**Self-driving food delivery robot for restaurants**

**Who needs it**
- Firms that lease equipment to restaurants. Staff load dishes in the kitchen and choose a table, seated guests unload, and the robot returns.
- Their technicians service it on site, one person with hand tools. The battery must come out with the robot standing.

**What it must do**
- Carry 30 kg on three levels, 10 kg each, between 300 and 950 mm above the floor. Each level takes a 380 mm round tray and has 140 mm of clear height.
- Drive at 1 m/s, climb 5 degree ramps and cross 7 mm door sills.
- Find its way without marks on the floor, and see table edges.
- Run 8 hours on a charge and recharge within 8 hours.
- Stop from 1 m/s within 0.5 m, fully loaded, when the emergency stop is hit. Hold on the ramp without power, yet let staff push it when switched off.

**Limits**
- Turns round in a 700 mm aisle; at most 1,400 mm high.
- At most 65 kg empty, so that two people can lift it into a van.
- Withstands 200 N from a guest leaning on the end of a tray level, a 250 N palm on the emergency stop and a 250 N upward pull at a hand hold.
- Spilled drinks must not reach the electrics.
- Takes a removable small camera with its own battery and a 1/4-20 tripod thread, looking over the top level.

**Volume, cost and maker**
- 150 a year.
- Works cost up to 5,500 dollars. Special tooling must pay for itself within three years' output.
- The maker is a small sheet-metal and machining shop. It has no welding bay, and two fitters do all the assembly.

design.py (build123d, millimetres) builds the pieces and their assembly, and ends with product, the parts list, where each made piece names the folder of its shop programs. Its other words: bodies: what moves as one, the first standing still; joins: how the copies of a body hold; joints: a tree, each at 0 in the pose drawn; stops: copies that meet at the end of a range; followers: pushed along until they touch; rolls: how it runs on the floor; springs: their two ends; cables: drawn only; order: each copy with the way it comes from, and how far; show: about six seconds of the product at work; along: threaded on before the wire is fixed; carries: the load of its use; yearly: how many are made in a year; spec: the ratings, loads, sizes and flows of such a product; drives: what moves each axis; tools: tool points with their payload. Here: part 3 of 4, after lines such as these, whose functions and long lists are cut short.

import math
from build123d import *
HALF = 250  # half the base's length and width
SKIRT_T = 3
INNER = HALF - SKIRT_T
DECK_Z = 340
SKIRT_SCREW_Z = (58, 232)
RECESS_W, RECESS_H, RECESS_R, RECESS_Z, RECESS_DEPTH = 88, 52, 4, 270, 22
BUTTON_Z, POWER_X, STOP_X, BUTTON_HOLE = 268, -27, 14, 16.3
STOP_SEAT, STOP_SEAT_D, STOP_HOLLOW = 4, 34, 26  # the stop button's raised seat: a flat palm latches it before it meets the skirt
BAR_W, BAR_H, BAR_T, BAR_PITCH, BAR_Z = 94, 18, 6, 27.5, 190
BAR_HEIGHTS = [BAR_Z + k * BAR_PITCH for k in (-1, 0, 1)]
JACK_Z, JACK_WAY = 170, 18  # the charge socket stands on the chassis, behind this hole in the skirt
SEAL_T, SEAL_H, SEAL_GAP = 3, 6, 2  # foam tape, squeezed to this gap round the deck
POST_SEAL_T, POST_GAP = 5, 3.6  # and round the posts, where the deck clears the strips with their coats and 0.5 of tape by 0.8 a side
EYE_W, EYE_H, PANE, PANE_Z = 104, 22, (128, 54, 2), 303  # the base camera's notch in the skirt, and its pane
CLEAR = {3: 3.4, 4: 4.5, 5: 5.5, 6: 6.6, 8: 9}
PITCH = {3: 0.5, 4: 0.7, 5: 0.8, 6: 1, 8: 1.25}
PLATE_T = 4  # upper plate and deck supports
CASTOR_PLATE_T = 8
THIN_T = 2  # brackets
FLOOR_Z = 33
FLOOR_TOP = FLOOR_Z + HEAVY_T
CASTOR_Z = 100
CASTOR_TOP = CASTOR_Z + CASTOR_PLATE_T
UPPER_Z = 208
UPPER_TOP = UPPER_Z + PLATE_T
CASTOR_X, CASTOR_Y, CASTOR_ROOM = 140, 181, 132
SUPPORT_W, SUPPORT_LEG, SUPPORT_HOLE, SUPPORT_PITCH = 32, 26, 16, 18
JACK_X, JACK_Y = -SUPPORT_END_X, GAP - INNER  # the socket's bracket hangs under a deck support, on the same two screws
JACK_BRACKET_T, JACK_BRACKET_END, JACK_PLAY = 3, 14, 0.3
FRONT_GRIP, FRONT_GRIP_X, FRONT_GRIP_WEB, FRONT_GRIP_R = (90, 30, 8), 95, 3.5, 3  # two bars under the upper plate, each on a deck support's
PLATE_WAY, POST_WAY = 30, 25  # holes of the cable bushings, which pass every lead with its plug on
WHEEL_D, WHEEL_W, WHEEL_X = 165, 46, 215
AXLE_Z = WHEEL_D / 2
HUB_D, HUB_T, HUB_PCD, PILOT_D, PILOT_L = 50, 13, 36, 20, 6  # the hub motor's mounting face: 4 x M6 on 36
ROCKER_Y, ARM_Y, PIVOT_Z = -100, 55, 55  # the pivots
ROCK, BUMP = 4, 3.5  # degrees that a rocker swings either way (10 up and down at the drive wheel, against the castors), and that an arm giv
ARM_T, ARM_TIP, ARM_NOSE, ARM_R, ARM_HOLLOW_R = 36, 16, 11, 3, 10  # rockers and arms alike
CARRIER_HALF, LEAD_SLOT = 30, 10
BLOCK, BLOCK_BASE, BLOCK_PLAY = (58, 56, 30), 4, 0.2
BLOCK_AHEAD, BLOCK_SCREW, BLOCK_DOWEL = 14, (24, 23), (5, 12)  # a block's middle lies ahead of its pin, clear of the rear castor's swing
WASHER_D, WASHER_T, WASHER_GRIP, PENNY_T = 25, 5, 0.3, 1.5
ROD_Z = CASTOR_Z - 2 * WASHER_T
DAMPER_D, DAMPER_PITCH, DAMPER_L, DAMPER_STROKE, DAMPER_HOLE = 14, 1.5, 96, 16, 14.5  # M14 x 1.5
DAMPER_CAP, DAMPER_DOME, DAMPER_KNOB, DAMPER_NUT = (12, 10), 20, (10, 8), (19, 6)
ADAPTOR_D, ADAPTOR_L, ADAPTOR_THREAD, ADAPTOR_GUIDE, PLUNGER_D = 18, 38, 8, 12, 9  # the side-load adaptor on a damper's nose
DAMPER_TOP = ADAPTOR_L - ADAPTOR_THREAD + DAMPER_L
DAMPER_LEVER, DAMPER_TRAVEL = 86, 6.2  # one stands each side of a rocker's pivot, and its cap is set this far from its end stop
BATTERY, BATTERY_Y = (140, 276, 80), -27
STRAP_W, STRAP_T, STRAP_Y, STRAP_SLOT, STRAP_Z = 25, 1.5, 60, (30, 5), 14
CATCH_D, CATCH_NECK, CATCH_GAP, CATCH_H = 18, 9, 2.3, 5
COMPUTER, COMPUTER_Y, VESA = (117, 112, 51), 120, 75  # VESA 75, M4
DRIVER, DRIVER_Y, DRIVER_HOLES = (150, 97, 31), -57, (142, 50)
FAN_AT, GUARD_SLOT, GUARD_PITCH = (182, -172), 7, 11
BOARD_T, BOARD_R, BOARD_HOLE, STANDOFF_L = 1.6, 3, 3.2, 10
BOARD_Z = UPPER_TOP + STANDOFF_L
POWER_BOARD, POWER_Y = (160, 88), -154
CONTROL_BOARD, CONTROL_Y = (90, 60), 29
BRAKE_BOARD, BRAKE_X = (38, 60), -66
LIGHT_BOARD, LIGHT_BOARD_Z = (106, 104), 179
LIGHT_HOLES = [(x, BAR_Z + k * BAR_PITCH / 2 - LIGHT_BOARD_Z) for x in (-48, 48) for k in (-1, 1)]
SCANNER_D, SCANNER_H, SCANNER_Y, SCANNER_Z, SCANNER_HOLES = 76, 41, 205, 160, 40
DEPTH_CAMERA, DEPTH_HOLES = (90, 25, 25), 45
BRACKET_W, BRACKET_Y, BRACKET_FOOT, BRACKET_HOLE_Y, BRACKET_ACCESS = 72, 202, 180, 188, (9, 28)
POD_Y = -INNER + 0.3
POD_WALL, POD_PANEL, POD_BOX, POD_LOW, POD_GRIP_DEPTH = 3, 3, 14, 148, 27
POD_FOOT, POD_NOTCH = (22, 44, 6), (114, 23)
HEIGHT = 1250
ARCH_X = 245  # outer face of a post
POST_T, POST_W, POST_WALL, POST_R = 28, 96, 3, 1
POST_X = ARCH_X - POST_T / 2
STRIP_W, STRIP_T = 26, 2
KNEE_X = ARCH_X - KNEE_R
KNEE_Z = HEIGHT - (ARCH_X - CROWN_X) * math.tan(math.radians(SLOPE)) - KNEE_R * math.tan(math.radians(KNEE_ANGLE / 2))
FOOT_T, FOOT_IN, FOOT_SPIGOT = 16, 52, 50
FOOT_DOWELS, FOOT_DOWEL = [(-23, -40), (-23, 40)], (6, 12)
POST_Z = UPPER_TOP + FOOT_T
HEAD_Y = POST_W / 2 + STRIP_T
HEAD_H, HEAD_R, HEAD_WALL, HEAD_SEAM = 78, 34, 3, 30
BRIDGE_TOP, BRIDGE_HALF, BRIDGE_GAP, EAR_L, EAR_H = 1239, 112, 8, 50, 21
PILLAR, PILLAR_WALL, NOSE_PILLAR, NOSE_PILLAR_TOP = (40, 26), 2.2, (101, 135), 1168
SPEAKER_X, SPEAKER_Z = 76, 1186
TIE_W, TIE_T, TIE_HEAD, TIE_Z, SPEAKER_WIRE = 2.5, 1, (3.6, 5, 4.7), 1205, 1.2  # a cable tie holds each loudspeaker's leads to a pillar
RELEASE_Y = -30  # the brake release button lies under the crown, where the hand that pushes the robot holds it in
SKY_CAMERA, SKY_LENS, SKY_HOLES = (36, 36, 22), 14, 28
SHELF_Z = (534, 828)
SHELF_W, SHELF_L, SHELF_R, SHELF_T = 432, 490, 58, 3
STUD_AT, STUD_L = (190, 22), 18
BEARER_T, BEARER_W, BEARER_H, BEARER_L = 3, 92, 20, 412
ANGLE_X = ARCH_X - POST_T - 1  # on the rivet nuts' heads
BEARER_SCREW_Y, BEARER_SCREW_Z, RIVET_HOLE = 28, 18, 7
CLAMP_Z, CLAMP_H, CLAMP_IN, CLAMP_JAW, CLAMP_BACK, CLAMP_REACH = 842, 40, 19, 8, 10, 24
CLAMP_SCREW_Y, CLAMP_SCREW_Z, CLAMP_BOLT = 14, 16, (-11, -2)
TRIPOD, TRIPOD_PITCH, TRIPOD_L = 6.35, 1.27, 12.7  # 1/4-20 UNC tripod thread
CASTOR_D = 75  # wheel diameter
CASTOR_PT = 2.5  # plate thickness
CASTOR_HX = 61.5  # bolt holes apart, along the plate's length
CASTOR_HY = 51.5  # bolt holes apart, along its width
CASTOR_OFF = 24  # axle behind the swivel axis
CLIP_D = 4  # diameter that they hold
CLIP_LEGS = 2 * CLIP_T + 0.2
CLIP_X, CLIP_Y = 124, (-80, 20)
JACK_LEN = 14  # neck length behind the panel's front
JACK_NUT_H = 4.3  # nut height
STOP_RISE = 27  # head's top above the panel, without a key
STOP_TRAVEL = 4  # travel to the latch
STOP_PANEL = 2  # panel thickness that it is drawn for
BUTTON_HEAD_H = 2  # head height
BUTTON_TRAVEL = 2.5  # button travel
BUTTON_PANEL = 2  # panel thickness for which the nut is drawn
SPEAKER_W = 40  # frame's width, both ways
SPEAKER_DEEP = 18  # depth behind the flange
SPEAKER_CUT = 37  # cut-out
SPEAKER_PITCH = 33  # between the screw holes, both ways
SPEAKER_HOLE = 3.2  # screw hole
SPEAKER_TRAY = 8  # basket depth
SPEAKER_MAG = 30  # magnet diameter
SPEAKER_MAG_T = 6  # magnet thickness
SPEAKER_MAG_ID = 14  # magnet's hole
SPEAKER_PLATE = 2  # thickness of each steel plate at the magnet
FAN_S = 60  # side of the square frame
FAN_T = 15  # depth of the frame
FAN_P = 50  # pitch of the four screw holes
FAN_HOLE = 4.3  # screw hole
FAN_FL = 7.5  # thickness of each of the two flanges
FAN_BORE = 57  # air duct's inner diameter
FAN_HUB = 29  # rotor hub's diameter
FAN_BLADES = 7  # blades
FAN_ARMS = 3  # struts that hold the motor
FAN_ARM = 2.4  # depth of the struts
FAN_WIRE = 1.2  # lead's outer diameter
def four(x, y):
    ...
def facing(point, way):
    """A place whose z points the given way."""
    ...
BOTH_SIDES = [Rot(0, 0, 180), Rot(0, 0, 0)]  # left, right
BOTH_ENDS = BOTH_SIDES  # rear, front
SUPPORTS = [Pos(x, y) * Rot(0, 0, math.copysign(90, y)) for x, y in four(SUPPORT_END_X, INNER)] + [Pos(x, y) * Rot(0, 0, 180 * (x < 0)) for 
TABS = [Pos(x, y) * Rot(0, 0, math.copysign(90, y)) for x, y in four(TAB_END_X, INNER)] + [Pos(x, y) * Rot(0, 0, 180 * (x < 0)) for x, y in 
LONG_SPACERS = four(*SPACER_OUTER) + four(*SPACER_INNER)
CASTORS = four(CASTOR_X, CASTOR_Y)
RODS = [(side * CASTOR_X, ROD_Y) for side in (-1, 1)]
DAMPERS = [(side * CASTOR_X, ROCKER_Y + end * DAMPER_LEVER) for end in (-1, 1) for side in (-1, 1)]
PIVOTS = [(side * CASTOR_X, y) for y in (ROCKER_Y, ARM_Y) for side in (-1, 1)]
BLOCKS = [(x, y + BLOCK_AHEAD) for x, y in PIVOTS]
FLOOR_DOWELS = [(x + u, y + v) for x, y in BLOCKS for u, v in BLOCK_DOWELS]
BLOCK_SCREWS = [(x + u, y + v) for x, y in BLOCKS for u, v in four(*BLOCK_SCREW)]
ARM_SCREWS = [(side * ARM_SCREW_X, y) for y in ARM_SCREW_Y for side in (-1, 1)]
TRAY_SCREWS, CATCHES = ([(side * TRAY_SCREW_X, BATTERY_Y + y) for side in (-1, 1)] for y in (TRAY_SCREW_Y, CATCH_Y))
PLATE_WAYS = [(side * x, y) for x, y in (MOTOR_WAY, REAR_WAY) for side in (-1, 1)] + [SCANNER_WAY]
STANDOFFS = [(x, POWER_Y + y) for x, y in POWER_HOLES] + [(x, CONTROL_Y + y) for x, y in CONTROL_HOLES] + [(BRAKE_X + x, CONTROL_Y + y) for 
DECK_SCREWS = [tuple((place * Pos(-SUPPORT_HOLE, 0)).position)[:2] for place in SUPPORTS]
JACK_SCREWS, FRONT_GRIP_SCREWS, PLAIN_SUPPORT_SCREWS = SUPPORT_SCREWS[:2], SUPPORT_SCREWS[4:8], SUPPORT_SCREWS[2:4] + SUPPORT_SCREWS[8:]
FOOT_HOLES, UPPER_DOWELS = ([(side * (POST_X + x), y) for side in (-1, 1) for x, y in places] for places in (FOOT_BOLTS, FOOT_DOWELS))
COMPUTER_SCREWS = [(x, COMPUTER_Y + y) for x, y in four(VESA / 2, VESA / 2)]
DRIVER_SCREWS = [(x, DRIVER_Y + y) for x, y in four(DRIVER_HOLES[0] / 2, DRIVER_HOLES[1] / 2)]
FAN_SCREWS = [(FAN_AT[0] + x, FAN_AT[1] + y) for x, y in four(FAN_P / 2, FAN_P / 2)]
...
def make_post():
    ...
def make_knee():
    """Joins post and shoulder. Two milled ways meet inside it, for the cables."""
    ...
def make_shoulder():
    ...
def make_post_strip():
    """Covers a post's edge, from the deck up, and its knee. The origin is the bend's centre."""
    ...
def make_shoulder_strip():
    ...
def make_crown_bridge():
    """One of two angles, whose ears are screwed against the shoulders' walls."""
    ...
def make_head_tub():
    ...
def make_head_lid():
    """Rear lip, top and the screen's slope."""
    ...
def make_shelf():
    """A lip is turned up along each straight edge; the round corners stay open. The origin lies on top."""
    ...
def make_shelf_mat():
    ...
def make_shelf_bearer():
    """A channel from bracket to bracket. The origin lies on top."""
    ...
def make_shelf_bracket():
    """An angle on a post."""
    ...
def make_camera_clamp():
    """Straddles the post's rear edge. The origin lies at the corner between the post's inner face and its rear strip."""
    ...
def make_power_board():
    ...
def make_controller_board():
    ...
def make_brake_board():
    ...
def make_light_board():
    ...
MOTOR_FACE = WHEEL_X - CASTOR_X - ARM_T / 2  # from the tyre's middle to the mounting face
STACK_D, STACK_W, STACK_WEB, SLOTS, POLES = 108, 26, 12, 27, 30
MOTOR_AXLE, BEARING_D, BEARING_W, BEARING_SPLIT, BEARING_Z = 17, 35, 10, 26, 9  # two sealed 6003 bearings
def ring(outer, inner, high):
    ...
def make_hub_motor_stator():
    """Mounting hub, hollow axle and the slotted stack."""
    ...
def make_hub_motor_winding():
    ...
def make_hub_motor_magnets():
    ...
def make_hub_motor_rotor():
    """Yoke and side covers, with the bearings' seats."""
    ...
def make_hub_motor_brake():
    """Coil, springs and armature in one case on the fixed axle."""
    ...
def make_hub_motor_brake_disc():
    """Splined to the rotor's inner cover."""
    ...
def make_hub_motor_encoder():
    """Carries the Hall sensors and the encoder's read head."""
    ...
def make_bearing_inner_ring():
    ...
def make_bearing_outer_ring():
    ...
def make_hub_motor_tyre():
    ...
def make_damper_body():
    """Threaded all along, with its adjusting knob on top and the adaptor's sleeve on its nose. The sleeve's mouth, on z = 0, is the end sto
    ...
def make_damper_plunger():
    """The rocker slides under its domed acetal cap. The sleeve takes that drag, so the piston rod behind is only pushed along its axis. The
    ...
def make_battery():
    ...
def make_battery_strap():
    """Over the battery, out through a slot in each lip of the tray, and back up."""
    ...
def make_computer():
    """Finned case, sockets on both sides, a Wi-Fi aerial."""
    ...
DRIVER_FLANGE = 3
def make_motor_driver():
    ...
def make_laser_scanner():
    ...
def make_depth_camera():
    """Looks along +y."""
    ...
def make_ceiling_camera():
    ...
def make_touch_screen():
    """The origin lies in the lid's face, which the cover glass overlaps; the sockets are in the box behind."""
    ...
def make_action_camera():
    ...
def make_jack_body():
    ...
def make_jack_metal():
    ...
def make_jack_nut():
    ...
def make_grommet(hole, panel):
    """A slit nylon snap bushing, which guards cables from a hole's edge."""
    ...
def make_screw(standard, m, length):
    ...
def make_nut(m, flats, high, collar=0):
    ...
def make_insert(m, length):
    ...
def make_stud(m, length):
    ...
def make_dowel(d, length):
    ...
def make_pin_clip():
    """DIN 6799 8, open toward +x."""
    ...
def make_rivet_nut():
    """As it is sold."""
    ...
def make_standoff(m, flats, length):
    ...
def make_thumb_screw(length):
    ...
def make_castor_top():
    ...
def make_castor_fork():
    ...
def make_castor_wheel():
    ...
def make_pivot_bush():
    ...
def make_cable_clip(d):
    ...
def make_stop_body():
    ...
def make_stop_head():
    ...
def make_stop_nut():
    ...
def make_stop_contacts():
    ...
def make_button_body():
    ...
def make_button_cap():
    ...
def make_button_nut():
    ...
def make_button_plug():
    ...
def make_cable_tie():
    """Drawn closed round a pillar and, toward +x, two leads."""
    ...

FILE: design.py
def make_speaker_frame():
    a, b = SPEAKER_CUT / 2 - 1.5, min(SPEAKER_MAG / 2 + 3, SPEAKER_CUT / 2 - 2)
    with BuildPart() as frame:
        with BuildSketch(Plane.XZ):  # 0.8 mm sheet, pressed to a bowl
            with BuildLine():
                Polyline((0, -SPEAKER_TRAY), (b, -SPEAKER_TRAY), (a + 0.9, 0), (a + 0.9, 0.8), (a, 0.8), (b - 0.9, -SPEAKER_TRAY + 0.8), (0, -SPEAKER_TRAY + 0.8), close=True)
            make_face()
        revolve(axis=Axis.Z)
        with PolarLocations((a + b) / 2, 4):
            with Locations((0, 0, -SPEAKER_TRAY * 0.48)):
                Box(12, SPEAKER_CUT * 0.42, SPEAKER_TRAY * 0.5, mode=Mode.SUBTRACT)  # windows behind the cone
        with BuildSketch():
            with BuildSketch(mode=Mode.PRIVATE) as rounds:
                Circle(SPEAKER_W / 2)
                with GridLocations(SPEAKER_PITCH, SPEAKER_PITCH, 2, 2):
                    Circle(SPEAKER_HOLE)
            make_hull(rounds.sketch.edges())
            Circle(a, mode=Mode.SUBTRACT)
            with GridLocations(SPEAKER_PITCH, SPEAKER_PITCH, 2, 2):
                Circle(SPEAKER_HOLE / 2, mode=Mode.SUBTRACT)
        extrude(amount=0.8)
        with Locations((0, 0, -SPEAKER_TRAY), (0, 0, -SPEAKER_TRAY - SPEAKER_PLATE - SPEAKER_MAG_T)):
            Cylinder(SPEAKER_MAG / 2 - 1, SPEAKER_PLATE, align=(Align.CENTER, Align.CENTER, Align.MAX))
        with Locations((0, 0, -SPEAKER_TRAY)):
            Cylinder(SPEAKER_MAG_ID / 2 - 2, SPEAKER_DEEP - SPEAKER_TRAY, align=(Align.CENTER, Align.CENTER, Align.MAX))  # the pole
    return frame.part


def make_speaker_magnet():
    with BuildPart() as magnet:
        with Locations((0, 0, -SPEAKER_TRAY - SPEAKER_PLATE)):
            Cylinder(SPEAKER_MAG / 2, SPEAKER_MAG_T, align=(Align.CENTER, Align.CENTER, Align.MAX))
            Cylinder(SPEAKER_MAG_ID / 2, SPEAKER_MAG_T, align=(Align.CENTER, Align.CENTER, Align.MAX), mode=Mode.SUBTRACT)
        chamfer(magnet.edges().filter_by(GeomType.CIRCLE), 0.5)
    return magnet.part


def make_speaker_cone():
    a, c, low, roll = SPEAKER_CUT / 2 - 1.5, SPEAKER_MAG_ID / 2 - 1.4, -SPEAKER_TRAY + 2.5, 0.08 * SPEAKER_W
    with BuildPart() as cone:
        with BuildSketch(Plane.XZ):  # edge, half-round roll, cone and dust cap: one curve drawn twice, 0.4 mm apart
            with BuildLine():
                for z in (0.8, 1.2):
                    Line((a + 1.5, z), (a - 0.5, z))
                    ThreePointArc((a - 0.5, z), (a - 0.5 - roll / 2, z + 0.35 * roll), (a - 0.5 - roll, z))
                    Line((a - 0.5 - roll, z), (c, low + z))
                    ThreePointArc((c, low + z), (c / 2, low + z + 0.26 * c), (0, low + z + 0.35 * c))
                Line((a + 1.5, 0.8), (a + 1.5, 1.2))
                Line((0, low + 0.35 * c + 0.8), (0, low + 0.35 * c + 1.2))
            make_face()
        revolve(axis=Axis.Z)
        with BuildSketch(Plane.XY.offset(0.8)):  # the card ring that holds the edge down
            Circle(SPEAKER_W / 2 - 0.5)
            Circle(a + 0.5, mode=Mode.SUBTRACT)
            with GridLocations(SPEAKER_PITCH, SPEAKER_PITCH, 2, 2):
                Circle(SPEAKER_HOLE, mode=Mode.SUBTRACT)
        extrude(amount=1.2)
    return cone.part


def make_speaker_terminals():
    inner = SPEAKER_MAG / 2 - 0.9
    long = min(SPEAKER_CUT / 2 - 0.8, SPEAKER_MAG / 2 + 8) - inner  # so that the tags pass the cut-out
    with BuildPart() as terminals:
        with Locations((0, -inner, -SPEAKER_TRAY)):
            Box(10, 2.8, 1, align=(Align.CENTER, Align.MAX, Align.MAX))  # fibre board under the bowl's floor
        with Locations((-3, -inner, -SPEAKER_TRAY - 1), (3, -inner, -SPEAKER_TRAY - 1)):
            Box(2.4, long, 0.5, align=(Align.CENTER, Align.MAX, Align.MAX))
    return terminals.part


def make_fan_frame():
    with BuildPart() as frame:
        with BuildSketch(Plane.XY, Plane.XY.offset(FAN_T - FAN_FL)):
            RectangleRounded(FAN_S, FAN_S, (FAN_S - FAN_P) * 0.42)
        extrude(amount=FAN_FL)
        with Locations((0, 0, FAN_T / 2)):
            Cylinder(FAN_S / 2 - 0.2, FAN_T)
            Cylinder(FAN_BORE / 2, FAN_T, mode=Mode.SUBTRACT)
        with Locations((0, 0, FAN_ARM / 2)):
            Cylinder(FAN_HUB / 2, FAN_ARM)  # motor's base, with the circuit board inside
        reach = (FAN_BORE + 1 - FAN_HUB) / 2 + 1
        for k in range(FAN_ARMS):
            with Locations(Location((0, 0, 0), (0, 0, 360 / FAN_ARMS * k - 90)) * Location((FAN_HUB / 2 - 1 + reach / 2, 0, FAN_ARM / 2))):
                Box(reach, 2 * FAN_WIRE + 1.4, FAN_ARM)
        with Locations(*[(x, y, FAN_T / 2) for x in (-FAN_P / 2, FAN_P / 2) for y in (-FAN_P / 2, FAN_P / 2)]):
            Cylinder(FAN_HOLE / 2, FAN_T, mode=Mode.SUBTRACT)
        with Locations((0, -FAN_HUB / 2 + 1 - FAN_S / 2, FAN_WIRE / 2)):
            Box(2 * FAN_WIRE + 0.1, FAN_S, FAN_WIRE + 0.1, mode=Mode.SUBTRACT)  # the leads' channel, out through the flange
    return frame.part


def make_fan_rotor():
    low, high = FAN_ARM + 0.4, FAN_T - 0.5
    tall, tip = high - low - 0.8, FAN_BORE / 2 - 0.012 * FAN_S - 0.1
    with BuildPart() as blade:
        for r, lean in ((FAN_HUB / 2 - 0.6, 48), (tip + 2, 28)):
            c, s = math.cos(math.radians(lean)), math.sin(math.radians(lean))
            half = tall / s / 2 * 0.94
            with BuildSketch(Plane((r, 0, (low + high) / 2), (0, c, s), (1, 0, 0))):
                with BuildLine():
                    ThreePointArc((-half, 0), (0, half * 0.14 + 0.5 + FAN_S / 150), (half, 0))
                    ThreePointArc((half, 0), (0, half * 0.14), (-half, 0))
                make_face()
        loft()
        with Locations((0, 0, (low + high) / 2)):
            Cylinder(tip, high - low, mode=Mode.INTERSECT)
    with BuildPart() as rotor:
        with Locations((0, 0, (low + high) / 2)):
            Cylinder(FAN_HUB / 2, high - low)
        fillet(rotor.edges().group_by(Axis.Z)[-1], FAN_HUB * 0.04)
        for k in range(FAN_BLADES):
            add(blade.part.rotate(Axis.Z, 360 / FAN_BLADES * k))
    return rotor.part


def make_fan_leads():
    start, end = -FAN_HUB / 2 + 0.9, -FAN_S / 2 - 12  # the first 12 mm of about 300
    with BuildPart() as leads:
        with Locations(*[Location((x, (start + end) / 2, FAN_WIRE / 2), (90, 0, 0)) for x in (-FAN_WIRE / 2, FAN_WIRE / 2)]):
            Cylinder(FAN_WIRE / 2 - 0.02, start - end)
    return leads.part


# ---- Places

DOWNWARD = Rot(180, 0, 0)
CARRIERS = [Pos(side * CASTOR_X, 0, AXLE_Z) for side in (-1, 1)]
PINS = [Location(Plane((x, y, PIVOT_Z), x_dir=(0, 0, -1), z_dir=(1, 0, 0))) for x, y in PIVOTS]
CASTOR_PLATES = [Pos(x, 0, CASTOR_Z) * Rot(0, 0, 180 * (y < 0)) for x, y in CASTORS]
DAMPER_TIPS = [Pos(x, y, CASTOR_TOP if y < ROCKER_Y else AXLE_Z + CARRIER_HALF) for x, y in DAMPERS]  # on the castor plates, and on the rockers' backs
BATTERY_PLACE = Pos(0, BATTERY_Y, FLOOR_TOP)
MOTORS = [side * Pos(WHEEL_X, 0, AXLE_Z) * Rot(0, 90, 0) for side in BOTH_SIDES]
MOTOR_BEARINGS = [place * Pos(0, 0, z) for place in MOTORS for z in (-BEARING_Z - BEARING_W, BEARING_Z)]
FORKS = [Pos(x, y, CASTOR_Z) * Rot(0, 0, 90) for x, y in CASTORS]  # trailing aft
CASTOR_BOLTS = [(x + u, y + v) for x, y in CASTORS for u, v in four(CASTOR_HX / 2, CASTOR_HY / 2)]
POSTS = [side * Pos(POST_X, 0, POST_Z) for side in BOTH_SIDES]
KNEES = [side * Pos(KNEE_X, 0, KNEE_Z) for side in BOTH_SIDES]
SHOULDERS = [side * SHOULDER_PLACE for side in BOTH_SIDES]
STRIP_PLACES = [Pos(0, end * (POST_W + STRIP_T) / 2, 0) * Rot(90, 0, 0) for end in (-1, 1)]
PANEL_Y = POD_Y + RECESS_DEPTH
STOP_Y = PANEL_Y - STOP_SEAT
STOP_PLACE = Pos(STOP_X, STOP_Y, BUTTON_Z) * Rot(90, 0, 0)
BUTTON_PLACE = Pos(POWER_X, PANEL_Y, BUTTON_Z) * Rot(90, 0, 0)
RELEASE_PLACE = Pos(0, RELEASE_Y, HEIGHT - HEAD_H) * DOWNWARD
LIGHT_PLACE = Pos(0, POD_Y + POD_BOX + BOARD_T, LIGHT_BOARD_Z) * Rot(90, 0, 0)
JACK_PLACE = Pos(JACK_X, JACK_Y, JACK_Z) * Rot(90, 0, 0)
FRONT_GRIPS = [Pos(0, INNER - SUPPORT_HOLE, UPPER_Z) * side * Pos(FRONT_GRIP_X, 0) for side in BOTH_SIDES]
FAN_PLACE = Pos(*FAN_AT, UPPER_TOP) * Rot(0, 0, -90)
SPEAKERS = [Pos(side * SPEAKER_X, 0, SPEAKER_Z + 0.8) * DOWNWARD for side in (-1, 1)]
SCANNER_PLACE = Pos(0, SCANNER_Y, SCANNER_Z)
ANGLES = [side * Pos(ANGLE_X, 0, z - SHELF_T - BEARER_T) for side in BOTH_SIDES for z in SHELF_Z]
CLAMP_PLACE = Pos(ARCH_X - POST_T, -HEAD_Y, CLAMP_Z)


def at(points, z, turn=Location()):
    return [Pos(x, y, z) * turn for x, y in points]


def on_tube(places, holes, d, lift):
    """Places at a tube's holes of one size, lifted off its wall."""
    return [place * facing(point, way) * Pos(0, 0, lift) for place in places for point, way, size in holes if size == d]


if __name__ == "__main__":
    long_spacer, castor_plate, deck_support, tray_catch = make_long_spacer(), make_castor_plate(), make_deck_support(), make_tray_catch()
    carrier, arm, block, pin, stop_rod, washer, spring = make_wheel_carrier(), make_castor_arm(), make_pivot_block(), make_pivot_pin(), make_stop_rod(), make_stop_washer(), make_suspension_spring()
    bush, pin_clip, penny, block_dowel, foot_dowel = make_pivot_bush(), make_pin_clip(), ring(WASHER_D, 5.3, PENNY_T), make_dowel(*BLOCK_DOWEL), make_dowel(*FOOT_DOWEL)
    damper_body, damper_plunger, damper_nut, cable_tie = make_damper_body(), make_damper_plunger(), make_nut(DAMPER_D, *DAMPER_NUT), make_cable_tie()
    stator, rotor, tyre, motor_brake, brake_disc = make_hub_motor_stator(), make_hub_motor_rotor(), make_hub_motor_tyre(), make_hub_motor_brake(), make_hub_motor_brake_disc()
    winding, magnets, encoder, inner_ring, outer_ring = make_hub_motor_winding(), make_hub_motor_magnets(), make_hub_motor_encoder(), make_bearing_inner_ring(), make_bearing_outer_ring()
    castor_top, castor_fork, castor_wheel = make_castor_top(), make_castor_fork(), make_castor_wheel()
    band, band_seal, post_seal, light_bar, strap, depth_camera = make_band(), make_band_seal(), make_post_seal(), make_light_bar(), make_battery_strap(), make_depth_camera()
    clip, standoff, tray_screw, front_grip = make_cable_clip(CLIP_D), make_standoff(3, 5.5, STANDOFF_L), make_thumb_screw(10), make_front_grip()
    button_body, button_cap, button_nut = make_button_body(), make_button_cap(), make_button_nut()
    foot, post, knee, shoulder, post_strip, shoulder_strip, bridge = make_post_foot(), make_post(), make_knee(), make_shoulder(), make_post_strip(), make_shoulder_strip(), make_crown_bridge()
    shelf, mat, bearer, shelf_bracket = make_shelf(), make_shelf_mat(), make_shelf_bearer(), make_shelf_bracket()
    speaker_frame, speaker_magnet, speaker_cone, speaker_terminals = make_speaker_frame(), make_speaker_magnet(), make_speaker_cone(), make_speaker_terminals()
    plate_grommet, post_grommet, rivet_nut, stud, insert = make_grommet(PLATE_WAY, PLATE_T), make_grommet(POST_WAY, POST_WALL), make_rivet_nut(), make_stud(5, STUD_L), make_insert(4, 6)
    lock_nut_m5, lock_nut_m8 = make_nut(5, 8, 4.7, 1.5), make_nut(8, 13, 6.8, 2.4)
    cap = {size: make_screw("ISO4762", *size) for size in ((3, 6), (3, 10), (4, 8), (4, 10), (4, 12), (4, 20), (5, 35), (6, 16), (6, 20), (6, 45), (8, 20))}
    button = {size: make_screw("ISO7380", *size) for size in ((3, 8), (4, 6), (4, 8), (4, 12), (5, 10), (5, 16), (5, 20), (6, 16), (8, 25))}
    sunk, tapping = make_screw("ISO10642", 3, 8), make_screw("TAPPING", 2.9, 9.5)
    assembly = Compound(children=[
        Pos(0, 0, FLOOR_Z) * make_floor_plate(),  # Floor plate-1
        *[place * long_spacer for place in at(LONG_SPACERS, FLOOR_TOP)],  # Long spacer
        *[place * button[6, 16] for place in at(LONG_SPACERS, FLOOR_Z, DOWNWARD)],  # Floor screw
        *[place * tray_catch for place in at(CATCHES, FLOOR_TOP)],  # Tray catch
        *[place * button[5, 10] for place in at(CATCHES, FLOOR_TOP + CATCH_H)],  # Catch screw
        BATTERY_PLACE * make_battery_tray(),  # Battery tray-1
        *[place * tray_screw for place in at(TRAY_SCREWS, FLOOR_TOP + THIN_T)],  # Tray screw
        BATTERY_PLACE * Pos(0, 0, THIN_T) * make_battery(),  # Battery-1
        *[BATTERY_PLACE * Pos(0, y) * strap for y in (-STRAP_Y, STRAP_Y)],  # Battery strap
        *[place * block for place in at(BLOCKS, FLOOR_TOP)],  # Pivot block
        *[place * block_dowel for place in at(FLOOR_DOWELS, FLOOR_Z)],  # Block dowel
        *[place * cap[5, 35] for place in at(BLOCK_SCREWS, FLOOR_TOP + BLOCK[2])],  # Block screw
        *[place * pin for place in PINS],  # Pivot pin
        *[place * Pos(0, 0, z) * pin_clip for place in PINS for z in (-PIN_GROOVE_X - 1, PIN_GROOVE_X)],  # Pin clip
        *[place * end * Pos(0, 0, ARM_T / 2) * bush for place in PINS for end in (DOWNWARD, Location())],  # Pivot bush
        *[place * carrier for place in CARRIERS],  # Wheel carrier
        *[place * arm for place in at(PIVOTS[2:], PIVOT_Z)],  # Castor arm
        *[place * stator for place in MOTORS],  # Hub motor stator
        *[place * rotor for place in MOTORS],  # Hub motor rotor
        *[place * tyre for place in MOTORS],  # Hub motor tyre
        *[place * winding for place in MOTORS],  # Hub motor winding
        *[place * magnets for place in MOTORS],  # Hub motor magnets
        *[place * motor_brake for place in MOTORS],  # Hub motor brake
        *[place * brake_disc for place in MOTORS],  # Hub motor brake disc
        *[place * Pos(0, 0, STACK_WEB / 2) * encoder for place in MOTORS],  # Hub motor encoder
        *[place * inner_ring for place in MOTOR_BEARINGS],  # Motor bearing inner ring
        *[place * outer_ring for place in MOTOR_BEARINGS],  # Motor bearing outer ring
        *[place * Pos(x, y, -MOTOR_FACE - ARM_T) * DOWNWARD * cap[6, 45] for place in MOTORS for x, y in HUB_BOLTS],  # Motor bolt
        *[place * castor_plate for place in CASTOR_PLATES],  # Castor plate
        *[place * Pos(x, y, CASTOR_PLATE_T) * cap[6, 20] for place in CASTOR_PLATES for x, y in ARM_SCREWS],  # Castor plate screw
        *[place * stop_rod for place in at(RODS, ROD_Z)],  # Stop rod
        *[place * washer for place in at(RODS, CASTOR_TOP + WASHER_T) + at(RODS, ROD_Z) + at(RODS, ROD_Z + WASHER_T)],  # Stop washer
        *[place * penny for place in at(RODS, ROD_Z - PENNY_T)],  # Penny washer
        *[place * button[5, 16] for place in at(RODS, ROD_Z - PENNY_T, DOWNWARD)],  # Stop screw
        *[place * spring for place in at(RODS, CASTOR_TOP)],  # Suspension spring
        *[place * castor_top for place in at(CASTORS, CASTOR_Z)],  # Castor top
        *[place * castor_fork for place in FORKS],  # Castor fork
        *[place * castor_wheel for place in FORKS],  # Castor wheel
        *[place * button[8, 25] for place in at(CASTOR_BOLTS, CASTOR_Z - CASTOR_PT, DOWNWARD)],  # Castor bolt
        *[place * lock_nut_m8 for place in at(CASTOR_BOLTS, CASTOR_TOP)],  # Castor nut
        Pos(0, 0, SCANNER_Z) * make_scanner_tray(),  # Scanner tray-1
        *[place * button[4, 6] for place in at(SCAN_SCREWS, UPPER_Z - THIN_T, DOWNWARD)],  # Scanner tray screw
        SCANNER_PLACE * make_laser_scanner(),  # Laser scanner-1
        *[SCANNER_PLACE * place * button[3, 8] for place in at(four(SCANNER_HOLES / 2, SCANNER_HOLES / 2), -THIN_T, DOWNWARD)],  # Scanner screw
        Pos(0, 0, UPPER_Z) * make_upper_plate(),  # Upper plate-1
        *[place * cap[6, 16] for place in at(LONG_SPACERS + RODS, UPPER_TOP)],  # Upper plate screw
        *[place * plate_grommet for place in at(PLATE_WAYS, UPPER_TOP)],  # Plate grommet
        *[Pos(0, 0, UPPER_TOP) * place * deck_support for place in SUPPORTS],  # Deck support
        *[place * cap[4, 8] for place in at(PLAIN_SUPPORT_SCREWS, UPPER_Z, DOWNWARD)],  # Support screw
        Pos(JACK_X, JACK_Y, UPPER_Z) * make_socket_bracket(),  # Socket bracket-1
        *[place * cap[4, 12] for place in at(JACK_SCREWS, UPPER_Z - JACK_BRACKET_T, DOWNWARD)],  # Socket bracket screw
        *[place * front_grip for place in FRONT_GRIPS],  # Front grip
        *[place * cap[4, 12] for place in at(FRONT_GRIP_SCREWS, UPPER_Z - FRONT_GRIP_WEB, DOWNWARD)],  # Front grip screw
        *[place * Pos(0, 0, DAMPER_CAP[1] + DAMPER_TRAVEL) * damper_body for place in DAMPER_TIPS],  # Damper body
        *[place * damper_plunger for place in DAMPER_TIPS],  # Damper plunger
        *[place * damper_nut for place in at(DAMPERS, UPPER_Z, DOWNWARD) + at(DAMPERS, UPPER_TOP)],  # Damper nut
        Pos(0, COMPUTER_Y, UPPER_TOP) * make_computer(),  # Computer-1
        *[place * cap[4, 10] for place in at(COMPUTER_SCREWS, UPPER_Z, DOWNWARD)],  # Computer screw
        Pos(0, DRIVER_Y, UPPER_TOP) * make_motor_driver(),  # Motor driver-1
        *[place * cap[4, 8] for place in at(DRIVER_SCREWS, UPPER_TOP + DRIVER_FLANGE)],  # Driver screw
        *[place * standoff for place in at(STANDOFFS, UPPER_TOP)],  # Standoff
        Pos(0, POWER_Y, BOARD_Z) * make_power_board(),  # Power board-1
        Pos(0, CONTROL_Y, BOARD_Z) * make_controller_board(),  # Controller board-1
        Pos(BRAKE_X, CONTROL_Y, BOARD_Z) * make_brake_board(),  # Brake board-1
        *[place * cap[3, 6] for place in at(STANDOFFS, BOARD_Z + BOARD_T)],  # Board screw
        FAN_PLACE * make_fan_frame(),  # Fan frame-1
        FAN_PLACE * make_fan_rotor(),  # Fan rotor-1
        FAN_PLACE * make_fan_leads(),  # Fan leads-1
        *[place * cap[4, 20] for place in at(FAN_SCREWS, UPPER_TOP + FAN_T)],  # Fan screw
        *[Pos(CLIP_X, y, UPPER_TOP) * clip for y in CLIP_Y],  # Cable clip
        *[place * button[4, 8] for place in at(CLIP_SCREWS, UPPER_TOP + CLIP_LEGS)],  # Clip screw
        Pos(0, BRACKET_Y, UPPER_TOP) * make_camera_bracket(),  # Camera bracket-1
        *[place * button[4, 6] for place in at(BRACKET_SCREWS, UPPER_TOP + THIN_T)],  # Bracket screw
        *[place * depth_camera for place in DEPTH_CAMERAS],  # Depth camera
        *[DEPTH_CAMERAS[0] * Pos(side * DEPTH_HOLES / 2, 0, -THIN_T) * DOWNWARD * button[3, 8] for side in (-1, 1)],  # Base camera screw
        Pos(0, POD_Y, 0) * make_rear_pod(),  # Rear pod-1
        *[place * cap[4, 10] for place in at(POD_SCREWS, UPPER_TOP + POD_FOOT[2])],  # Pod screw
        *[Pos(0, BAR_T - HALF, z) * Rot(90, 0, 0) * light_bar for z in BAR_HEIGHTS],  # Light bar
        LIGHT_PLACE * make_light_board(),  # Light board-1
        *[LIGHT_PLACE * place * tapping for place in at(LIGHT_HOLES, 0, DOWNWARD)],  # Light board screw
        STOP_PLACE * make_stop_body(),  # Stop button body-1
        STOP_PLACE * make_stop_head(),  # Stop button head-1
        STOP_PLACE * Pos(0, 0, STOP_PANEL - POD_PANEL) * make_stop_nut(),  # Stop button nut-1
        STOP_PLACE * make_stop_contacts(),  # Stop button contacts-1
        BUTTON_PLACE * button_body,  # Power button body-1
        BUTTON_PLACE * button_cap,  # Power button cap-1
        BUTTON_PLACE * Pos(0, 0, BUTTON_PANEL - POD_PANEL) * button_nut,  # Power button nut-1
        *[place * Pos(0, 0, -FOOT_T) * foot for place in POSTS],  # Post foot
        *[place * cap[8, 20] for place in at(FOOT_HOLES, UPPER_Z, DOWNWARD)],  # Foot bolt
        *[place * foot_dowel for place in at(UPPER_DOWELS, UPPER_Z)],  # Foot dowel
        *[place * post for place in POSTS],  # Post
        *[place * post_grommet for place in on_tube(POSTS, POST_HOLES, POST_WAY, 0)],  # Post grommet
        *[place * rivet_nut for place in on_tube(POSTS, POST_HOLES, RIVET_HOLE, 0)],  # Rivet nut
        *[place * edge * post_strip for place in KNEES for edge in STRIP_PLACES],  # Post strip
        *[place * button[6, 16] for place in on_tube(POSTS, POST_HOLES, CLEAR[6], 0)],  # Post screw
        *[side * Pos(POST_X, 0, DECK_Z) * post_seal for side in BOTH_SIDES],  # Post seal
        Pos(0, 0, DECK_Z) * make_deck(),  # Deck-1
        *[place * sunk for place in at(DECK_SCREWS, DECK_Z)],  # Deck screw
        *[Pos(0, 0, z - SHELF_T) * bearer for z in SHELF_Z],  # Shelf bearer
        *[place * shelf_bracket for place in ANGLES],  # Shelf bracket
        *[place * button[5, 20] for place in on_tube(POSTS, POST_HOLES, RIVET_HOLE, 1 + BEARER_T)],  # Bearer screw
        *[Pos(0, 0, z) * shelf for z in SHELF_Z],  # Shelf
        *[place * stud for z in SHELF_Z for place in at(four(*STUD_AT), z, DOWNWARD)],  # Shelf stud
        *[place * lock_nut_m5 for z in SHELF_Z for place in at(four(*STUD_AT), z - SHELF_T - 2 * BEARER_T, DOWNWARD)],  # Shelf nut
        *[Pos(0, 0, z) * mat for z in SHELF_Z],  # Shelf mat
        *[place * knee for place in KNEES],  # Knee
        *[place * button[4, 12] for place in on_tube(POSTS, POST_HOLES, CLEAR[4], STRIP_T)],  # Knee screw
        *[place * shoulder for place in SHOULDERS],  # Shoulder
        *[place * edge * shoulder_strip for place in SHOULDERS for edge in STRIP_PLACES],  # Shoulder strip

        *[place * button[4, 12] for place in on_tube(SHOULDERS, SHOULDER_HOLES, CLEAR[4], STRIP_T)],  # Shoulder screw
        *[end * Pos(0, 0, BRIDGE_TOP) * bridge for end in BOTH_ENDS],  # Crown bridge
        Pos(0, 0, BRIDGE_TOP - PLATE_T) * Rot(0, 0, 90) * make_ceiling_camera(),  # Ceiling camera-1
        *[Pos(0, end * SKY_HOLES / 2, BRIDGE_TOP) * button[3, 8] for end in (-1, 1)],  # Ceiling camera screw
        Location() * make_head_tub(),  # Head tub-1
        *[DEPTH_CAMERAS[1] * Pos(side * DEPTH_HOLES / 2, 0, -HEAD_WALL) * DOWNWARD * cap[3, 10] for side in (-1, 1)],  # Chin camera screw
        *[place * speaker_frame for place in SPEAKERS],  # Speaker frame
        *[place * speaker_magnet for place in SPEAKERS],  # Speaker magnet
        *[place * speaker_cone for place in SPEAKERS],  # Speaker cone
        *[place * speaker_terminals for place in SPEAKERS],  # Speaker terminals
        *[place * tapping for place in at(SPEAKER_SCREWS, SPEAKER_Z + 0.8)],  # Speaker screw
        *[side * Pos(PILLAR[0], end * PILLAR[1], TIE_Z) * cable_tie for side, end in zip(BOTH_SIDES, (-1, 1))],  # Cable tie
        Location() * make_head_lid(),  # Head lid-1
        *[Pos(seat) * DOWNWARD * insert for seat in LID_SEATS],  # Lid insert
        *[Pos(x, y, z - HEAD_WALL) * DOWNWARD * cap[4, 12] for x, y, z in LID_PILLARS],  # Lid screw
        SCREEN_PLACE * make_touch_screen(),  # Touch screen-1
        Location() * make_front_skirt(),  # Front skirt-1
        Pos(0, INNER, PANE_Z) * Rot(90, 0, 0) * make_camera_pane(),  # Camera pane-1
        Rot(0, 0, 180) * make_rear_skirt(),  # Rear skirt-1
        JACK_PLACE * make_jack_body(),  # Charge socket body-1
        JACK_PLACE * make_jack_metal(),  # Charge socket contacts-1
        JACK_PLACE * make_jack_nut(),  # Charge socket nut-1
        RELEASE_PLACE * button_body,  # Release button body-1
        RELEASE_PLACE * button_cap,  # Release button cap-1
        RELEASE_PLACE * Pos(0, 0, BUTTON_PANEL - HEAD_WALL) * button_nut,  # Release button nut-1
        RELEASE_PLACE * make_button_plug(),  # Release button plug-1
        *[place * facing((SKIRT_T, 0, z), (1, 0, 0)) * button[4, 8] for places, z in zip((TABS, SUPPORTS), SKIRT_SCREW_Z) for place in places],  # Skirt screw
        *[end * band for end in BOTH_ENDS],  # Band
        *[end * Pos(0, 0, DECK_Z) * band_seal for end in BOTH_ENDS],  # Band seal
        *[place * sunk for place in BAND_SCREWS],  # Band screw
        CLAMP_PLACE * make_camera_clamp(),  # Camera clamp-1
        CLAMP_PLACE * facing((-1, CLAMP_SCREW_Y, CLAMP_SCREW_Z), (1, 0, 0)) * make_insert(5, 8),  # Clamp insert-1
        CLAMP_PLACE * facing((-25, CLAMP_SCREW_Y, CLAMP_SCREW_Z), (-1, 0, 0)) * make_thumb_screw(25),  # Thumb screw-1
        CLAMP_PLACE * Pos(CLAMP_BOLT[0], CLAMP_BOLT[1] + 7, CLAMP_H) * make_action_camera(),  # Action camera-1
        CLAMP_PLACE * Pos(*CLAMP_BOLT, CLAMP_H - 6) * DOWNWARD * make_screw("ISO4762", TRIPOD, TRIPOD_L),  # Action camera screw-1
    ])


def every(name, count, first=1):
    return [f"{name}-{k}" for k in range(first, first + count)]


def made(name, material, finish):
    return {name: {"folder": name.lower().replace(" ", "_"), "material": material, "finish": finish}}


def standard(size, *names, finish="zinc steel"):
    return {name: {"bought": size, "finish": finish} for name in names}


def unit(name, bought, material, finish, grams, **more):
    return {name: {"bought": bought, "material": material, "finish": finish, "grams": grams, **more}}


def thread(m, start, end, male=False, pitch=None):
    return {"male": male, "d": m, "pitch": pitch or PITCH[m], "from": list(start), "to": list(end)}


def put(copies, way=(0, 0, 1), travel=40):
    return {"put": [copies] if isinstance(copies, str) else copies, "from": list(way), "travel": travel}


def group(name, *steps):
    return {"group": name, "steps": [{"put": steps[0]}, *steps[1:]]}


def motor_parts(k, turning):
    parts, race = (("rotor", "magnets", "tyre", "brake disc"), "outer") if turning else (("stator", "winding", "encoder", "brake"), "inner")
    return [f"Hub motor {part}-{k}" for part in parts] + every(f"Motor bearing {race} ring", 2, 2 * k - 1)


ABOVE, BELOW, AFT, AHEAD, LEFT, RIGHT = (0, 0, 1), (0, 0, -1), (0, -1, 0), (0, 1, 0), (-1, 0, 0), (1, 0, 0)
SIDES = [("left", 1, LEFT, RIGHT), ("right", 2, RIGHT, LEFT)]  # name, copy, outward, inward
CASTOR_NAMES = ["rear left", "rear right", "front left", "front right"]
STEEL, SHEET, BLACK, RED = "mild steel S235", "aluminium 5052-H32", "#17171a paint", "#a3182b paint"
HUB_MOTOR = "brushless hub motor 6.5 inch, 24 V 100 W, 5 N m, 180 rpm, with Hall sensors, 4096-count encoder and 5 N m spring-applied brake"
CASTOR = "swivel castor, top plate 77 x 67, 75 x 25 polyurethane, trail 24, 75 kg"
STOP_BUTTON = "emergency stop button 16 mm, 30 mm head, twist release, 2 NC"
POWER_BUTTON = "panel push button 16 mm, momentary, flush, 3 A, lit 24 V"
RELEASE_BUTTON = "panel push button 16 mm, momentary, flush, 3 A, with push-on plug"
DAMPER = "adjustable hydraulic shock absorber M14 x 1.5, stroke 16, spring return, with side-load adaptor for 25 degrees, acetal cap, end stop and two nuts"
SEAL = "self-adhesive closed-cell EPDM foam tape"
CHARGE_SOCKET = "high-current DC barrel socket DC-099, panel 5.5 x 2.5, M12, 30 V 10 A, with break contact"
SPEAKER = "full-range loudspeaker 40 x 40 x 18, 4 ohm, 3 W"
FAN = "axial fan 60 x 60 x 15, 12 V, 28 m3/h"

pieces = {
    **made("Floor plate", STEEL, "zinc steel"), **made("Castor plate", "structural steel S355", "zinc steel"), **made("Upper plate", STEEL, "zinc steel"),
    **made("Long spacer", "free-cutting steel 11SMnPb30", "zinc steel"), **made("Deck support", STEEL, "zinc steel"), **made("Camera bracket", STEEL, "blackened steel"),
    **made("Battery tray", STEEL, "zinc steel"), **made("Tray catch", "free-cutting steel 11SMnPb30", "zinc steel"), **made("Scanner tray", SHEET, BLACK),
    **made("Socket bracket", STEEL, "blackened steel"), **made("Front grip", "aluminium 6061-T6", BLACK),
    **made("Wheel carrier", "aluminium 6061-T6", "aluminium"), **made("Castor arm", "aluminium 6061-T6", "aluminium"), **made("Pivot block", "aluminium 6061-T6", "aluminium"),
    **made("Pivot pin", "stainless steel 303", "stainless steel"), **made("Stop rod", "aluminium 6061-T6", "aluminium"),
    **made("Stop washer", "rubber NBR", "black rubber"), **made("Suspension spring", "spring steel", "blackened steel"),
    **made("Front skirt", "ABS", "#17171a plastic"), **made("Rear skirt", "ABS", "#17171a plastic"), **made("Band", SHEET, RED), **made("Deck", SHEET, BLACK),
    **made("Rear pod", "PA12", BLACK), **made("Light bar", "acrylic", "#8fbfe0 plastic"), **made("Camera pane", "acrylic", "clear"),
    **made("Post foot", "aluminium 6061-T6", "aluminium"), **made("Post", "aluminium 6063-T6", BLACK), **made("Knee", "aluminium 6061-T6", BLACK), **made("Shoulder", "aluminium 6063-T6", BLACK),
    **made("Post strip", SHEET, RED), **made("Shoulder strip", SHEET, RED), **made("Crown bridge", STEEL, "zinc steel"),
    **made("Head tub", "ABS", BLACK), **made("Head lid", "ABS", BLACK),
    **made("Shelf", SHEET, BLACK), **made("Shelf mat", "rubber EPDM", "#262626 rubber"), **made("Shelf bearer", STEEL, BLACK), **made("Shelf bracket", STEEL, BLACK),
    **made("Camera clamp", "PA12", "black plastic"),
    **made("Power board", "FR4", "green"), **made("Controller board", "FR4", "green"), **made("Brake board", "FR4", "green"), **made("Light board", "FR4", "white"),
    **unit("Hub motor stator", HUB_MOTOR, "steel", "dark grey steel", 700, threads=[thread(6, (x, y, -MOTOR_FACE), (x, y, HUB_T - MOTOR_FACE)) for x, y in HUB_BOLTS]),
    **unit("Hub motor rotor", HUB_MOTOR, "aluminium", "black paint", 670), **unit("Hub motor tyre", HUB_MOTOR, "polyurethane", "black rubber", 350),
    **unit("Hub motor winding", HUB_MOTOR, "copper", "copper", 220), **unit("Hub motor magnets", HUB_MOTOR, "neodymium", "nickel", 172), **unit("Hub motor encoder", HUB_MOTOR, "FR4", "green", 10),
    **unit("Motor bearing inner ring", HUB_MOTOR, "bearing steel", "ground steel", 16), **unit("Motor bearing outer ring", HUB_MOTOR, "bearing steel", "ground steel", 23),
    **unit("Hub motor brake", HUB_MOTOR, "steel", "black paint", 800), **unit("Hub motor brake disc", HUB_MOTOR, "aluminium", "dark grey paint", 50),
    **unit("Pivot bush", "flanged plain bush 10 x 12 x 10, flange 18, plastic", "filled pa6 with solid lubricant", "dark grey plastic", 0.71),
    **unit("Penny washer", "large or penny washer M5, 25 x 1.5, zinc steel", "zinc steel", "zinc steel", 5.5),
    **unit("Damper body", DAMPER, "steel", "blackened steel", 123, threads=[thread(DAMPER_D, (0, 0, ADAPTOR_L), (0, 0, DAMPER_TOP), True, DAMPER_PITCH)]),
    **unit("Damper plunger", DAMPER, "steel", "ground steel", 16),
    **unit("Damper nut", DAMPER, "steel", "blackened steel", 7.5, threads=[thread(DAMPER_D, (0, 0, 0), (0, 0, DAMPER_NUT[1]), False, DAMPER_PITCH)]),
    **unit("Band seal", f"{SEAL} {SEAL_H} x {SEAL_T}", "foam", "black rubber", 2.4), **unit("Post seal", f"{SEAL} {SEAL_H} x {POST_SEAL_T}", "foam", "black rubber", 0.7),
    **unit("Castor top", CASTOR, "zinc steel", "zinc steel", 153), **unit("Castor fork", CASTOR, "zinc steel", "zinc steel", 194), **unit("Castor wheel", CASTOR, "polyurethane", "grey", 87),
    **unit("Battery", "lithium-ion battery pack 7S, 25.2 V 42 Ah, 30 A, with protection board and thermistor", "ABS", "#1f6fd0 plastic", 5880),
    **unit("Battery strap", "hook-and-loop cinch strap 25 x 600", "webbing", "dark grey fabric", 14, flexible=True),
    **unit("Computer", "embedded computer with Wi-Fi, 12 to 36 V, 25 W", "aluminium", "dark grey paint", 750, threads=[thread(4, (x, y, 0), (x, y, 8)) for x, y in four(VESA / 2, VESA / 2)]),
    **unit("Motor driver", "two-channel hub servo driver 24 V, 15 A a channel, 30 A peak, CAN", "aluminium", "black paint", 420),
    **unit("Laser scanner", "2D laser scanner 25 m, USB 5 V 2.5 W", "PC", "black plastic", 190, threads=[thread(3, (x, y, 0), (x, y, 8)) for x, y in four(SCANNER_HOLES / 2, SCANNER_HOLES / 2)]),
    **unit("Depth camera", "stereo depth camera 90 x 25 x 25, USB 5 V 2 W", "aluminium", "dark grey paint", 72, threads=[thread(3, (x, 0, 0), (x, 0, 8)) for x in (-DEPTH_HOLES / 2, DEPTH_HOLES / 2)]),
    **unit("Ceiling camera", "wide-angle mapping camera 36 x 36, USB 5 V 1 W", "aluminium", "black paint", 55, threads=[thread(3, (x, 0, 0), (x, 0, -7)) for x in (-SKY_HOLES / 2, SKY_HOLES / 2)]),
    **unit("Touch screen", "7 inch LCD touch screen, USB-C, 12 V 8 W, with 2 x 3 W amplifier", "PC", "#0d1420 plastic", 330),
    **unit("Action camera", "action camera with built-in 3.7 V battery", "PC", "dark grey plastic", 45, threads=[thread(TRIPOD, (0, -7, 0), (0, -7, 8), False, TRIPOD_PITCH)]),
    **unit("Action camera screw", "socket cap screw 1/4-20 x 1/2", "steel", "blackened steel", 5.5, threads=[thread(TRIPOD, (0, 0, 0), (0, 0, -TRIPOD_L), True, TRIPOD_PITCH)]),
    **unit("Cable clip", "nylon P-clip 4 mm, 10 wide, M4, black", "pa6", "black plastic", 0.55, flexible=True),
    **unit("Cable tie", "cable tie 2.5 x 100, nylon, 80 N", "pa66", "natural white nylon", 0.3, flexible=True),
    **unit("Stop button body", STOP_BUTTON, "pa6", "black plastic", 5, threads=[thread(16, (0, 0, -9.5), (0, 0, -0.5), True, 1)]), **unit("Stop button head", STOP_BUTTON, "pa6", "red plastic", 6),
    **unit("Stop button nut", STOP_BUTTON, "pa6", "grey plastic", 1.5, threads=[thread(16, (0, 0, -5.9), (0, 0, -2), False, 1)]), **unit("Stop button contacts", STOP_BUTTON, "pa6", "grey plastic", 5),
    **unit("Power button body", POWER_BUTTON, "stainless steel 304", "#2a48ff plastic", 13.7, threads=[thread(16, (0, 0, 0), (0, 0, -15), True, 1)]),  # only its lit ring is blue
    **unit("Power button cap", POWER_BUTTON, "stainless steel 304", "stainless steel", 2.3),
    **unit("Power button nut", POWER_BUTTON, "nickel brass", "nickel", 2.4, threads=[thread(16, (0, 0, -2), (0, 0, -5), False, 1)]),
    **unit("Release button body", RELEASE_BUTTON, "stainless steel 304", "stainless steel", 13.7, threads=[thread(16, (0, 0, 0), (0, 0, -15), True, 1)]),
    **unit("Release button cap", RELEASE_BUTTON, "stainless steel 304", "stainless steel", 2.3), **unit("Release button plug", RELEASE_BUTTON, "pa6", "black plastic", 2.5),
    **unit("Release button nut", RELEASE_BUTTON, "nickel brass", "nickel", 2.4, threads=[thread(16, (0, 0, -2), (0, 0, -5), False, 1)]),
    **unit("Speaker frame", SPEAKER, "zinc steel", "zinc steel", 27), **unit("Speaker magnet", SPEAKER, "hard ferrite", "black ferrite", 16),
    **unit("Speaker cone", SPEAKER, "paper", "black paper", 0.8, flexible=True), **unit("Speaker terminals", SPEAKER, "tinned brass on fibre board", "tin", 0.38),
    **unit("Fan frame", FAN, "pbt, glass-filled", "black plastic", 24.4), **unit("Fan rotor", FAN, "pbt, glass-filled, on a steel ring magnet", "dark grey plastic", 16.8),
    **unit("Fan leads", FAN, "copper wire in pvc", "red and black plastic", 0.17),
    **unit("Plate grommet", "nylon snap bushing 30 x 27, 4 mm panel", "PA6", "black plastic", 1.9, flexible=True),
    **unit("Post grommet", "nylon snap bushing 25 x 22, 3 mm panel", "PA6", "black plastic", 1.4, flexible=True),
    **unit("Rivet nut", "blind rivet nut M5, flat head, sheet 3-5.5, steel", "zinc steel", "zinc steel", 2.2, threads=[thread(5, (0, 0, -9), (0, 0, -14.5))]),
    **unit("Standoff", "brass board pillar M3 x 10 with stud", "brass", "brass", 2.2, threads=[thread(3, (0, 0, 0), (0, 0, -6), True), thread(3, (0, 0, 10), (0, 0, 4))]),
    **unit("Thumb screw", "knurled thumb screw M5 x 25, low, head 20 x 4", "steel", "blackened steel", 13, threads=[thread(5, (0, 0, 0), (0, 0, -25), True)]),
    **unit("Tray screw", "knurled thumb screw M5 x 10, low, head 20 x 4", "steel", "zinc steel", 11, threads=[thread(5, (0, 0, 0), (0, 0, -10), True)]),
    **unit("Charge socket body", CHARGE_SOCKET, "pa6, glass-filled", "black plastic", 2, threads=[thread(12, (0, 0, -JACK_LEN), (0, 0, 0), True, 1)]),
    **unit("Charge socket contacts", CHARGE_SOCKET, "brass, nickel-plated", "nickel", 0.55),
    **unit("Charge socket nut", CHARGE_SOCKET, "brass, nickel-plated", "nickel", 2.1, threads=[thread(12, (0, 0, -JACK_BRACKET_T - JACK_NUT_H), (0, 0, -JACK_BRACKET_T), False, 1)]),
    **standard("ISO4762 M3x6", "Board screw"), **standard("ISO4762 M3x10", "Chin camera screw", finish="blackened steel"),
    **standard("ISO4762 M4x8", "Support screw", "Driver screw"), **standard("ISO4762 M4x10", "Computer screw", "Pod screw"),
    **standard("ISO4762 M4x12", "Lid screw", "Socket bracket screw", "Front grip screw", finish="blackened steel"), **standard("ISO4762 M4x20", "Fan screw"), **standard("ISO4762 M5x35", "Block screw"),
    **standard("ISO4762 M6x16", "Upper plate screw"), **standard("ISO4762 M6x20", "Castor plate screw"), **standard("ISO4762 M6x45", "Motor bolt"), **standard("ISO4762 M8x20", "Foot bolt"),
    **standard("ISO7380 M3x8", "Scanner screw", "Base camera screw", "Ceiling camera screw"), **standard("ISO7380 M4x6", "Scanner tray screw", "Bracket screw"),
    **standard("ISO7380 M4x8", "Skirt screw", "Clip screw", finish="blackened steel"), **standard("ISO7380 M5x10", "Catch screw"), **standard("ISO7380 M5x16", "Stop screw"),
    **standard("ISO7380 M4x12", "Knee screw", "Shoulder screw", finish="stainless steel"), **standard("ISO7380 M5x20", "Bearer screw"), **standard("ISO10642 M3x8", "Band screw", finish=RED),
    **standard("ISO7380 M6x16", "Floor screw", "Post screw"), **standard("ISO7380 M8x25", "Castor bolt"), **standard("ISO10642 M3x8", "Deck screw", finish="blackened steel"),
    **standard("TAPPING 2.9x9.5", "Light board screw", "Speaker screw"), **standard("ISO7040 M5", "Shelf nut"), **standard("ISO7040 M8", "Castor nut"),
    **standard("ISO2338 5x12", "Block dowel", finish="ground steel"), **standard("ISO2338 6x12", "Foot dowel", finish="ground steel"), **standard("DIN6799 8", "Pin clip", finish="blackened steel"),
    **standard("STUD M5x18", "Shelf stud"), **standard("INSERT M4x6", "Lid insert", finish="brass"), **standard("INSERT M5x8", "Clamp insert", finish="brass"),
}

bodies = {"chassis": ["Floor plate-1"], "stop button": ["Stop button head-1"], "power button": ["Power button cap-1"], "release button": ["Release button cap-1"]}
joints = [
    {"name": "stop", "type": "slide", "on": "chassis", "moves": "stop button", "at": [STOP_X, STOP_Y - STOP_RISE, BUTTON_Z], "axis": [0, 1, 0], "range": [0, STOP_TRAVEL]},
    {"name": "power", "type": "slide", "on": "chassis", "moves": "power button", "at": [POWER_X, PANEL_Y - BUTTON_HEAD_H, BUTTON_Z], "axis": [0, 1, 0], "range": [0, BUTTON_TRAVEL]},
    {"name": "release", "type": "slide", "on": "chassis", "moves": "release button", "at": [0, RELEASE_Y, HEIGHT - HEAD_H - BUTTON_HEAD_H], "axis": [0, 0, 1], "range": [0, BUTTON_TRAVEL]},
]
stops, drives, followers = [], [], []


def swinging(k):
    """What a rocker or an arm has for its k-th castor."""
    return [f"Castor plate-{k}", f"Castor top-{k}", *every("Pivot bush", 2, 2 * k - 1), *[copy for name in ("Castor plate screw", "Castor bolt", "Castor nut") for copy in every(name, 4, 4 * k - 3)]]


for name, k, (sign, _, _), _ in SIDES:
    bodies[f"{name} carrier"] = [f"Wheel carrier-{k}", *motor_parts(k, False), *every("Motor bolt", 4, 4 * k - 3), *swinging(k)]
    bodies[f"{name} wheel"] = motor_parts(k, True)
    bodies[f"{name} arm"] = [f"Castor arm-{k}", *swinging(k + 2)]
    joints += [{"name": f"{name} suspension", "type": "hinge", "on": "chassis", "moves": f"{name} carrier", "at": [sign * CASTOR_X, ROCKER_Y, PIVOT_Z], "axis": [1, 0, 0], "range": [-ROCK, ROCK],
                "holds_by": "load"},  # the floor sets it, through its two wheels
               {"name": f"{name} drive", "type": "hinge", "on": f"{name} carrier", "moves": f"{name} wheel", "at": [sign * WHEEL_X, 0, AXLE_Z], "axis": [-1, 0, 0]},
               {"name": f"{name} bump", "type": "hinge", "on": "chassis", "moves": f"{name} arm", "at": [sign * CASTOR_X, ARM_Y, PIVOT_Z], "axis": [1, 0, 0], "range": [0, BUMP]}]
    stops += [{"joint": f"{name} bump", "at": angle, "between": [f"Castor plate-{k + 2}", f"Stop washer-{washer}"]} for angle, washer in ((0, k + 4), (BUMP, k))]
    # The rear damper is set soft (1 N s/mm), so that the drive wheel keeps its grip; the front one firm (7 N s/mm), so that the body settles gently.
    for end, n, seat, angle in (("rear", k, f"Castor plate-{k}", -ROCK), ("front", k + 2, f"Wheel carrier-{k}", ROCK)):
        bodies[f"{end} {name} plunger"] = [f"Damper plunger-{n}"]
        joints += [{"name": f"{end} {name} damper", "type": "slide", "on": "chassis", "moves": f"{end} {name} plunger", "at": list(DAMPER_TIPS[n - 1].position), "axis": [0, 0, 1],
                    "range": [DAMPER_TRAVEL - DAMPER_STROKE, DAMPER_TRAVEL]}]
        followers += [{"joint": f"{end} {name} damper", "between": [f"Damper plunger-{n}", seat], "toward": -1}]
        stops += [{"joint": f"{end} {name} damper", "at": DAMPER_TRAVEL, "between": [f"Damper plunger-{n}", f"Damper body-{n}"]},
                  {"joint": f"{name} suspension", "at": angle, "between": [seat, f"Damper plunger-{n}"]}]
    drives += [{"joint": f"{name} drive", "by": [f"Hub motor stator-{k}", f"Hub motor rotor-{k}"], "rated": 5, "peak": 10, "speed": 1080, "brake": True}]
for k, (name, on, (x, y)) in enumerate(zip(CASTOR_NAMES, ("left carrier", "right carrier", "left arm", "right arm"), CASTORS), 1):
    bodies[f"{name} fork"], bodies[f"{name} castor wheel"] = [f"Castor fork-{k}"], [f"Castor wheel-{k}"]
    joints += [{"name": f"{name} swivel", "type": "hinge", "on": on, "moves": f"{name} fork", "at": [x, y, CASTOR_Z], "axis": [0, 0, 1]},
               {"name": f"{name} axle", "type": "hinge", "on": f"{name} fork", "moves": f"{name} castor wheel", "at": [x, y - CASTOR_OFF, CASTOR_D / 2], "axis": [-1, 0, 0]}]

# Shelf studs and castor bolts take lock nuts. The other machine screws are bought with a nylon locking patch
# glue: the strips, mats, light bars, camera pane and the screen's cover glass lie on double-sided acrylic tape, the rubber primed; the seals are self-adhesive
# press: the dowels (m6) go into the P7 holes of the floor plate and the upper plate, flush below, the bushes into H7 holes, the shelves' studs are self-clinching, and the brass inserts are melted in by their knurls
# crimp: the rivet nuts are set with a mandrel. tie: the battery's straps are cinched by hook-and-loop, the cable ties by their ratchets
joins = ([[f"Post strip-{k}", f"Post-{(k + 1) // 2}", "glue"] for k in range(1, 5)] + [[f"Shelf mat-{k}", f"Shelf-{k}", "glue"] for k in (1, 2)]
         + [[bar, "Rear pod-1", "glue"] for bar in every("Light bar", 3)] + [["Touch screen-1", "Head lid-1", "glue"]]
         + [[f"Stop washer-{k}", f"Stop rod-{rod}", "press"] for k, rod in enumerate((1, 2) * 3, 1)] + [["Camera pane-1", "Front skirt-1", "glue"]]
         + [[f"{name} seal-{k}", f"{name}-{k}", "glue"] for name in ("Band", "Post") for k in (1, 2)]
         + [[f"Pivot bush-{2 * k - n}", arm, "press"] for k, arm in enumerate(every("Wheel carrier", 2) + every("Castor arm", 2), 1) for n in (0, 1)]
         + [[dowel, "Floor plate-1", "press"] for dowel in every("Block dowel", 8)] + [[dowel, "Upper plate-1", "press"] for dowel in every("Foot dowel", 4)]
         + [[f"Shelf stud-{k}", f"Shelf-{(k + 3) // 4}", "press"] for k in range(1, 9)] + [[f"Rivet nut-{k}", f"Post-{(k + 3) // 4}", "crimp"] for k in range(1, 9)]
         + [[insert, "Head lid-1", "press"] for insert in every("Lid insert", 6)] + [["Clamp insert-1", "Camera clamp-1", "press"]]
         + [[grommet, "Upper plate-1", "snap"] for grommet in every("Plate grommet", 5)] + [[f"Post grommet-{k}", f"Post-{k}", "snap"] for k in (1, 2)]
         + [[strap, "Battery-1", "tie"] for strap in every("Battery strap", 2)] + [[tie, "Head tub-1", "tie"] for tie in every("Cable tie", 2)])


def from_both_ends(name, places):
    """Screws of both posts or shoulders; the left one is the right one turned round."""
    ends = [(f"{name}-{k}", place) for k, place in enumerate(places, 1)]
    return [put([copy for copy, place in ends if place.position.Y * way[1] > 0], way, 20) for way in (AFT, AHEAD)]


def all_round(name, places):
    """Screws that go in level, from the four sides."""
    ways = [tuple(round(v) for v in place.x_axis.direction) for place in places]
    return [put([f"{name}-{k}" for k, own in enumerate(ways, 1) if own == way], way, 15) for way in (AFT, AHEAD, LEFT, RIGHT) if way in ways]


def stop_rod_steps(k):
    """A front arm's spring, made captive on its stop rod."""
    return [put(f"Suspension spring-{k}"), put(f"@stop rod {k}", ABOVE, 70), put(f"Stop washer-{k + 4}", BELOW), put(f"Stop washer-{k + 2}", BELOW),
            put(f"Penny washer-{k}", BELOW), put(f"Stop screw-{k}", BELOW)]
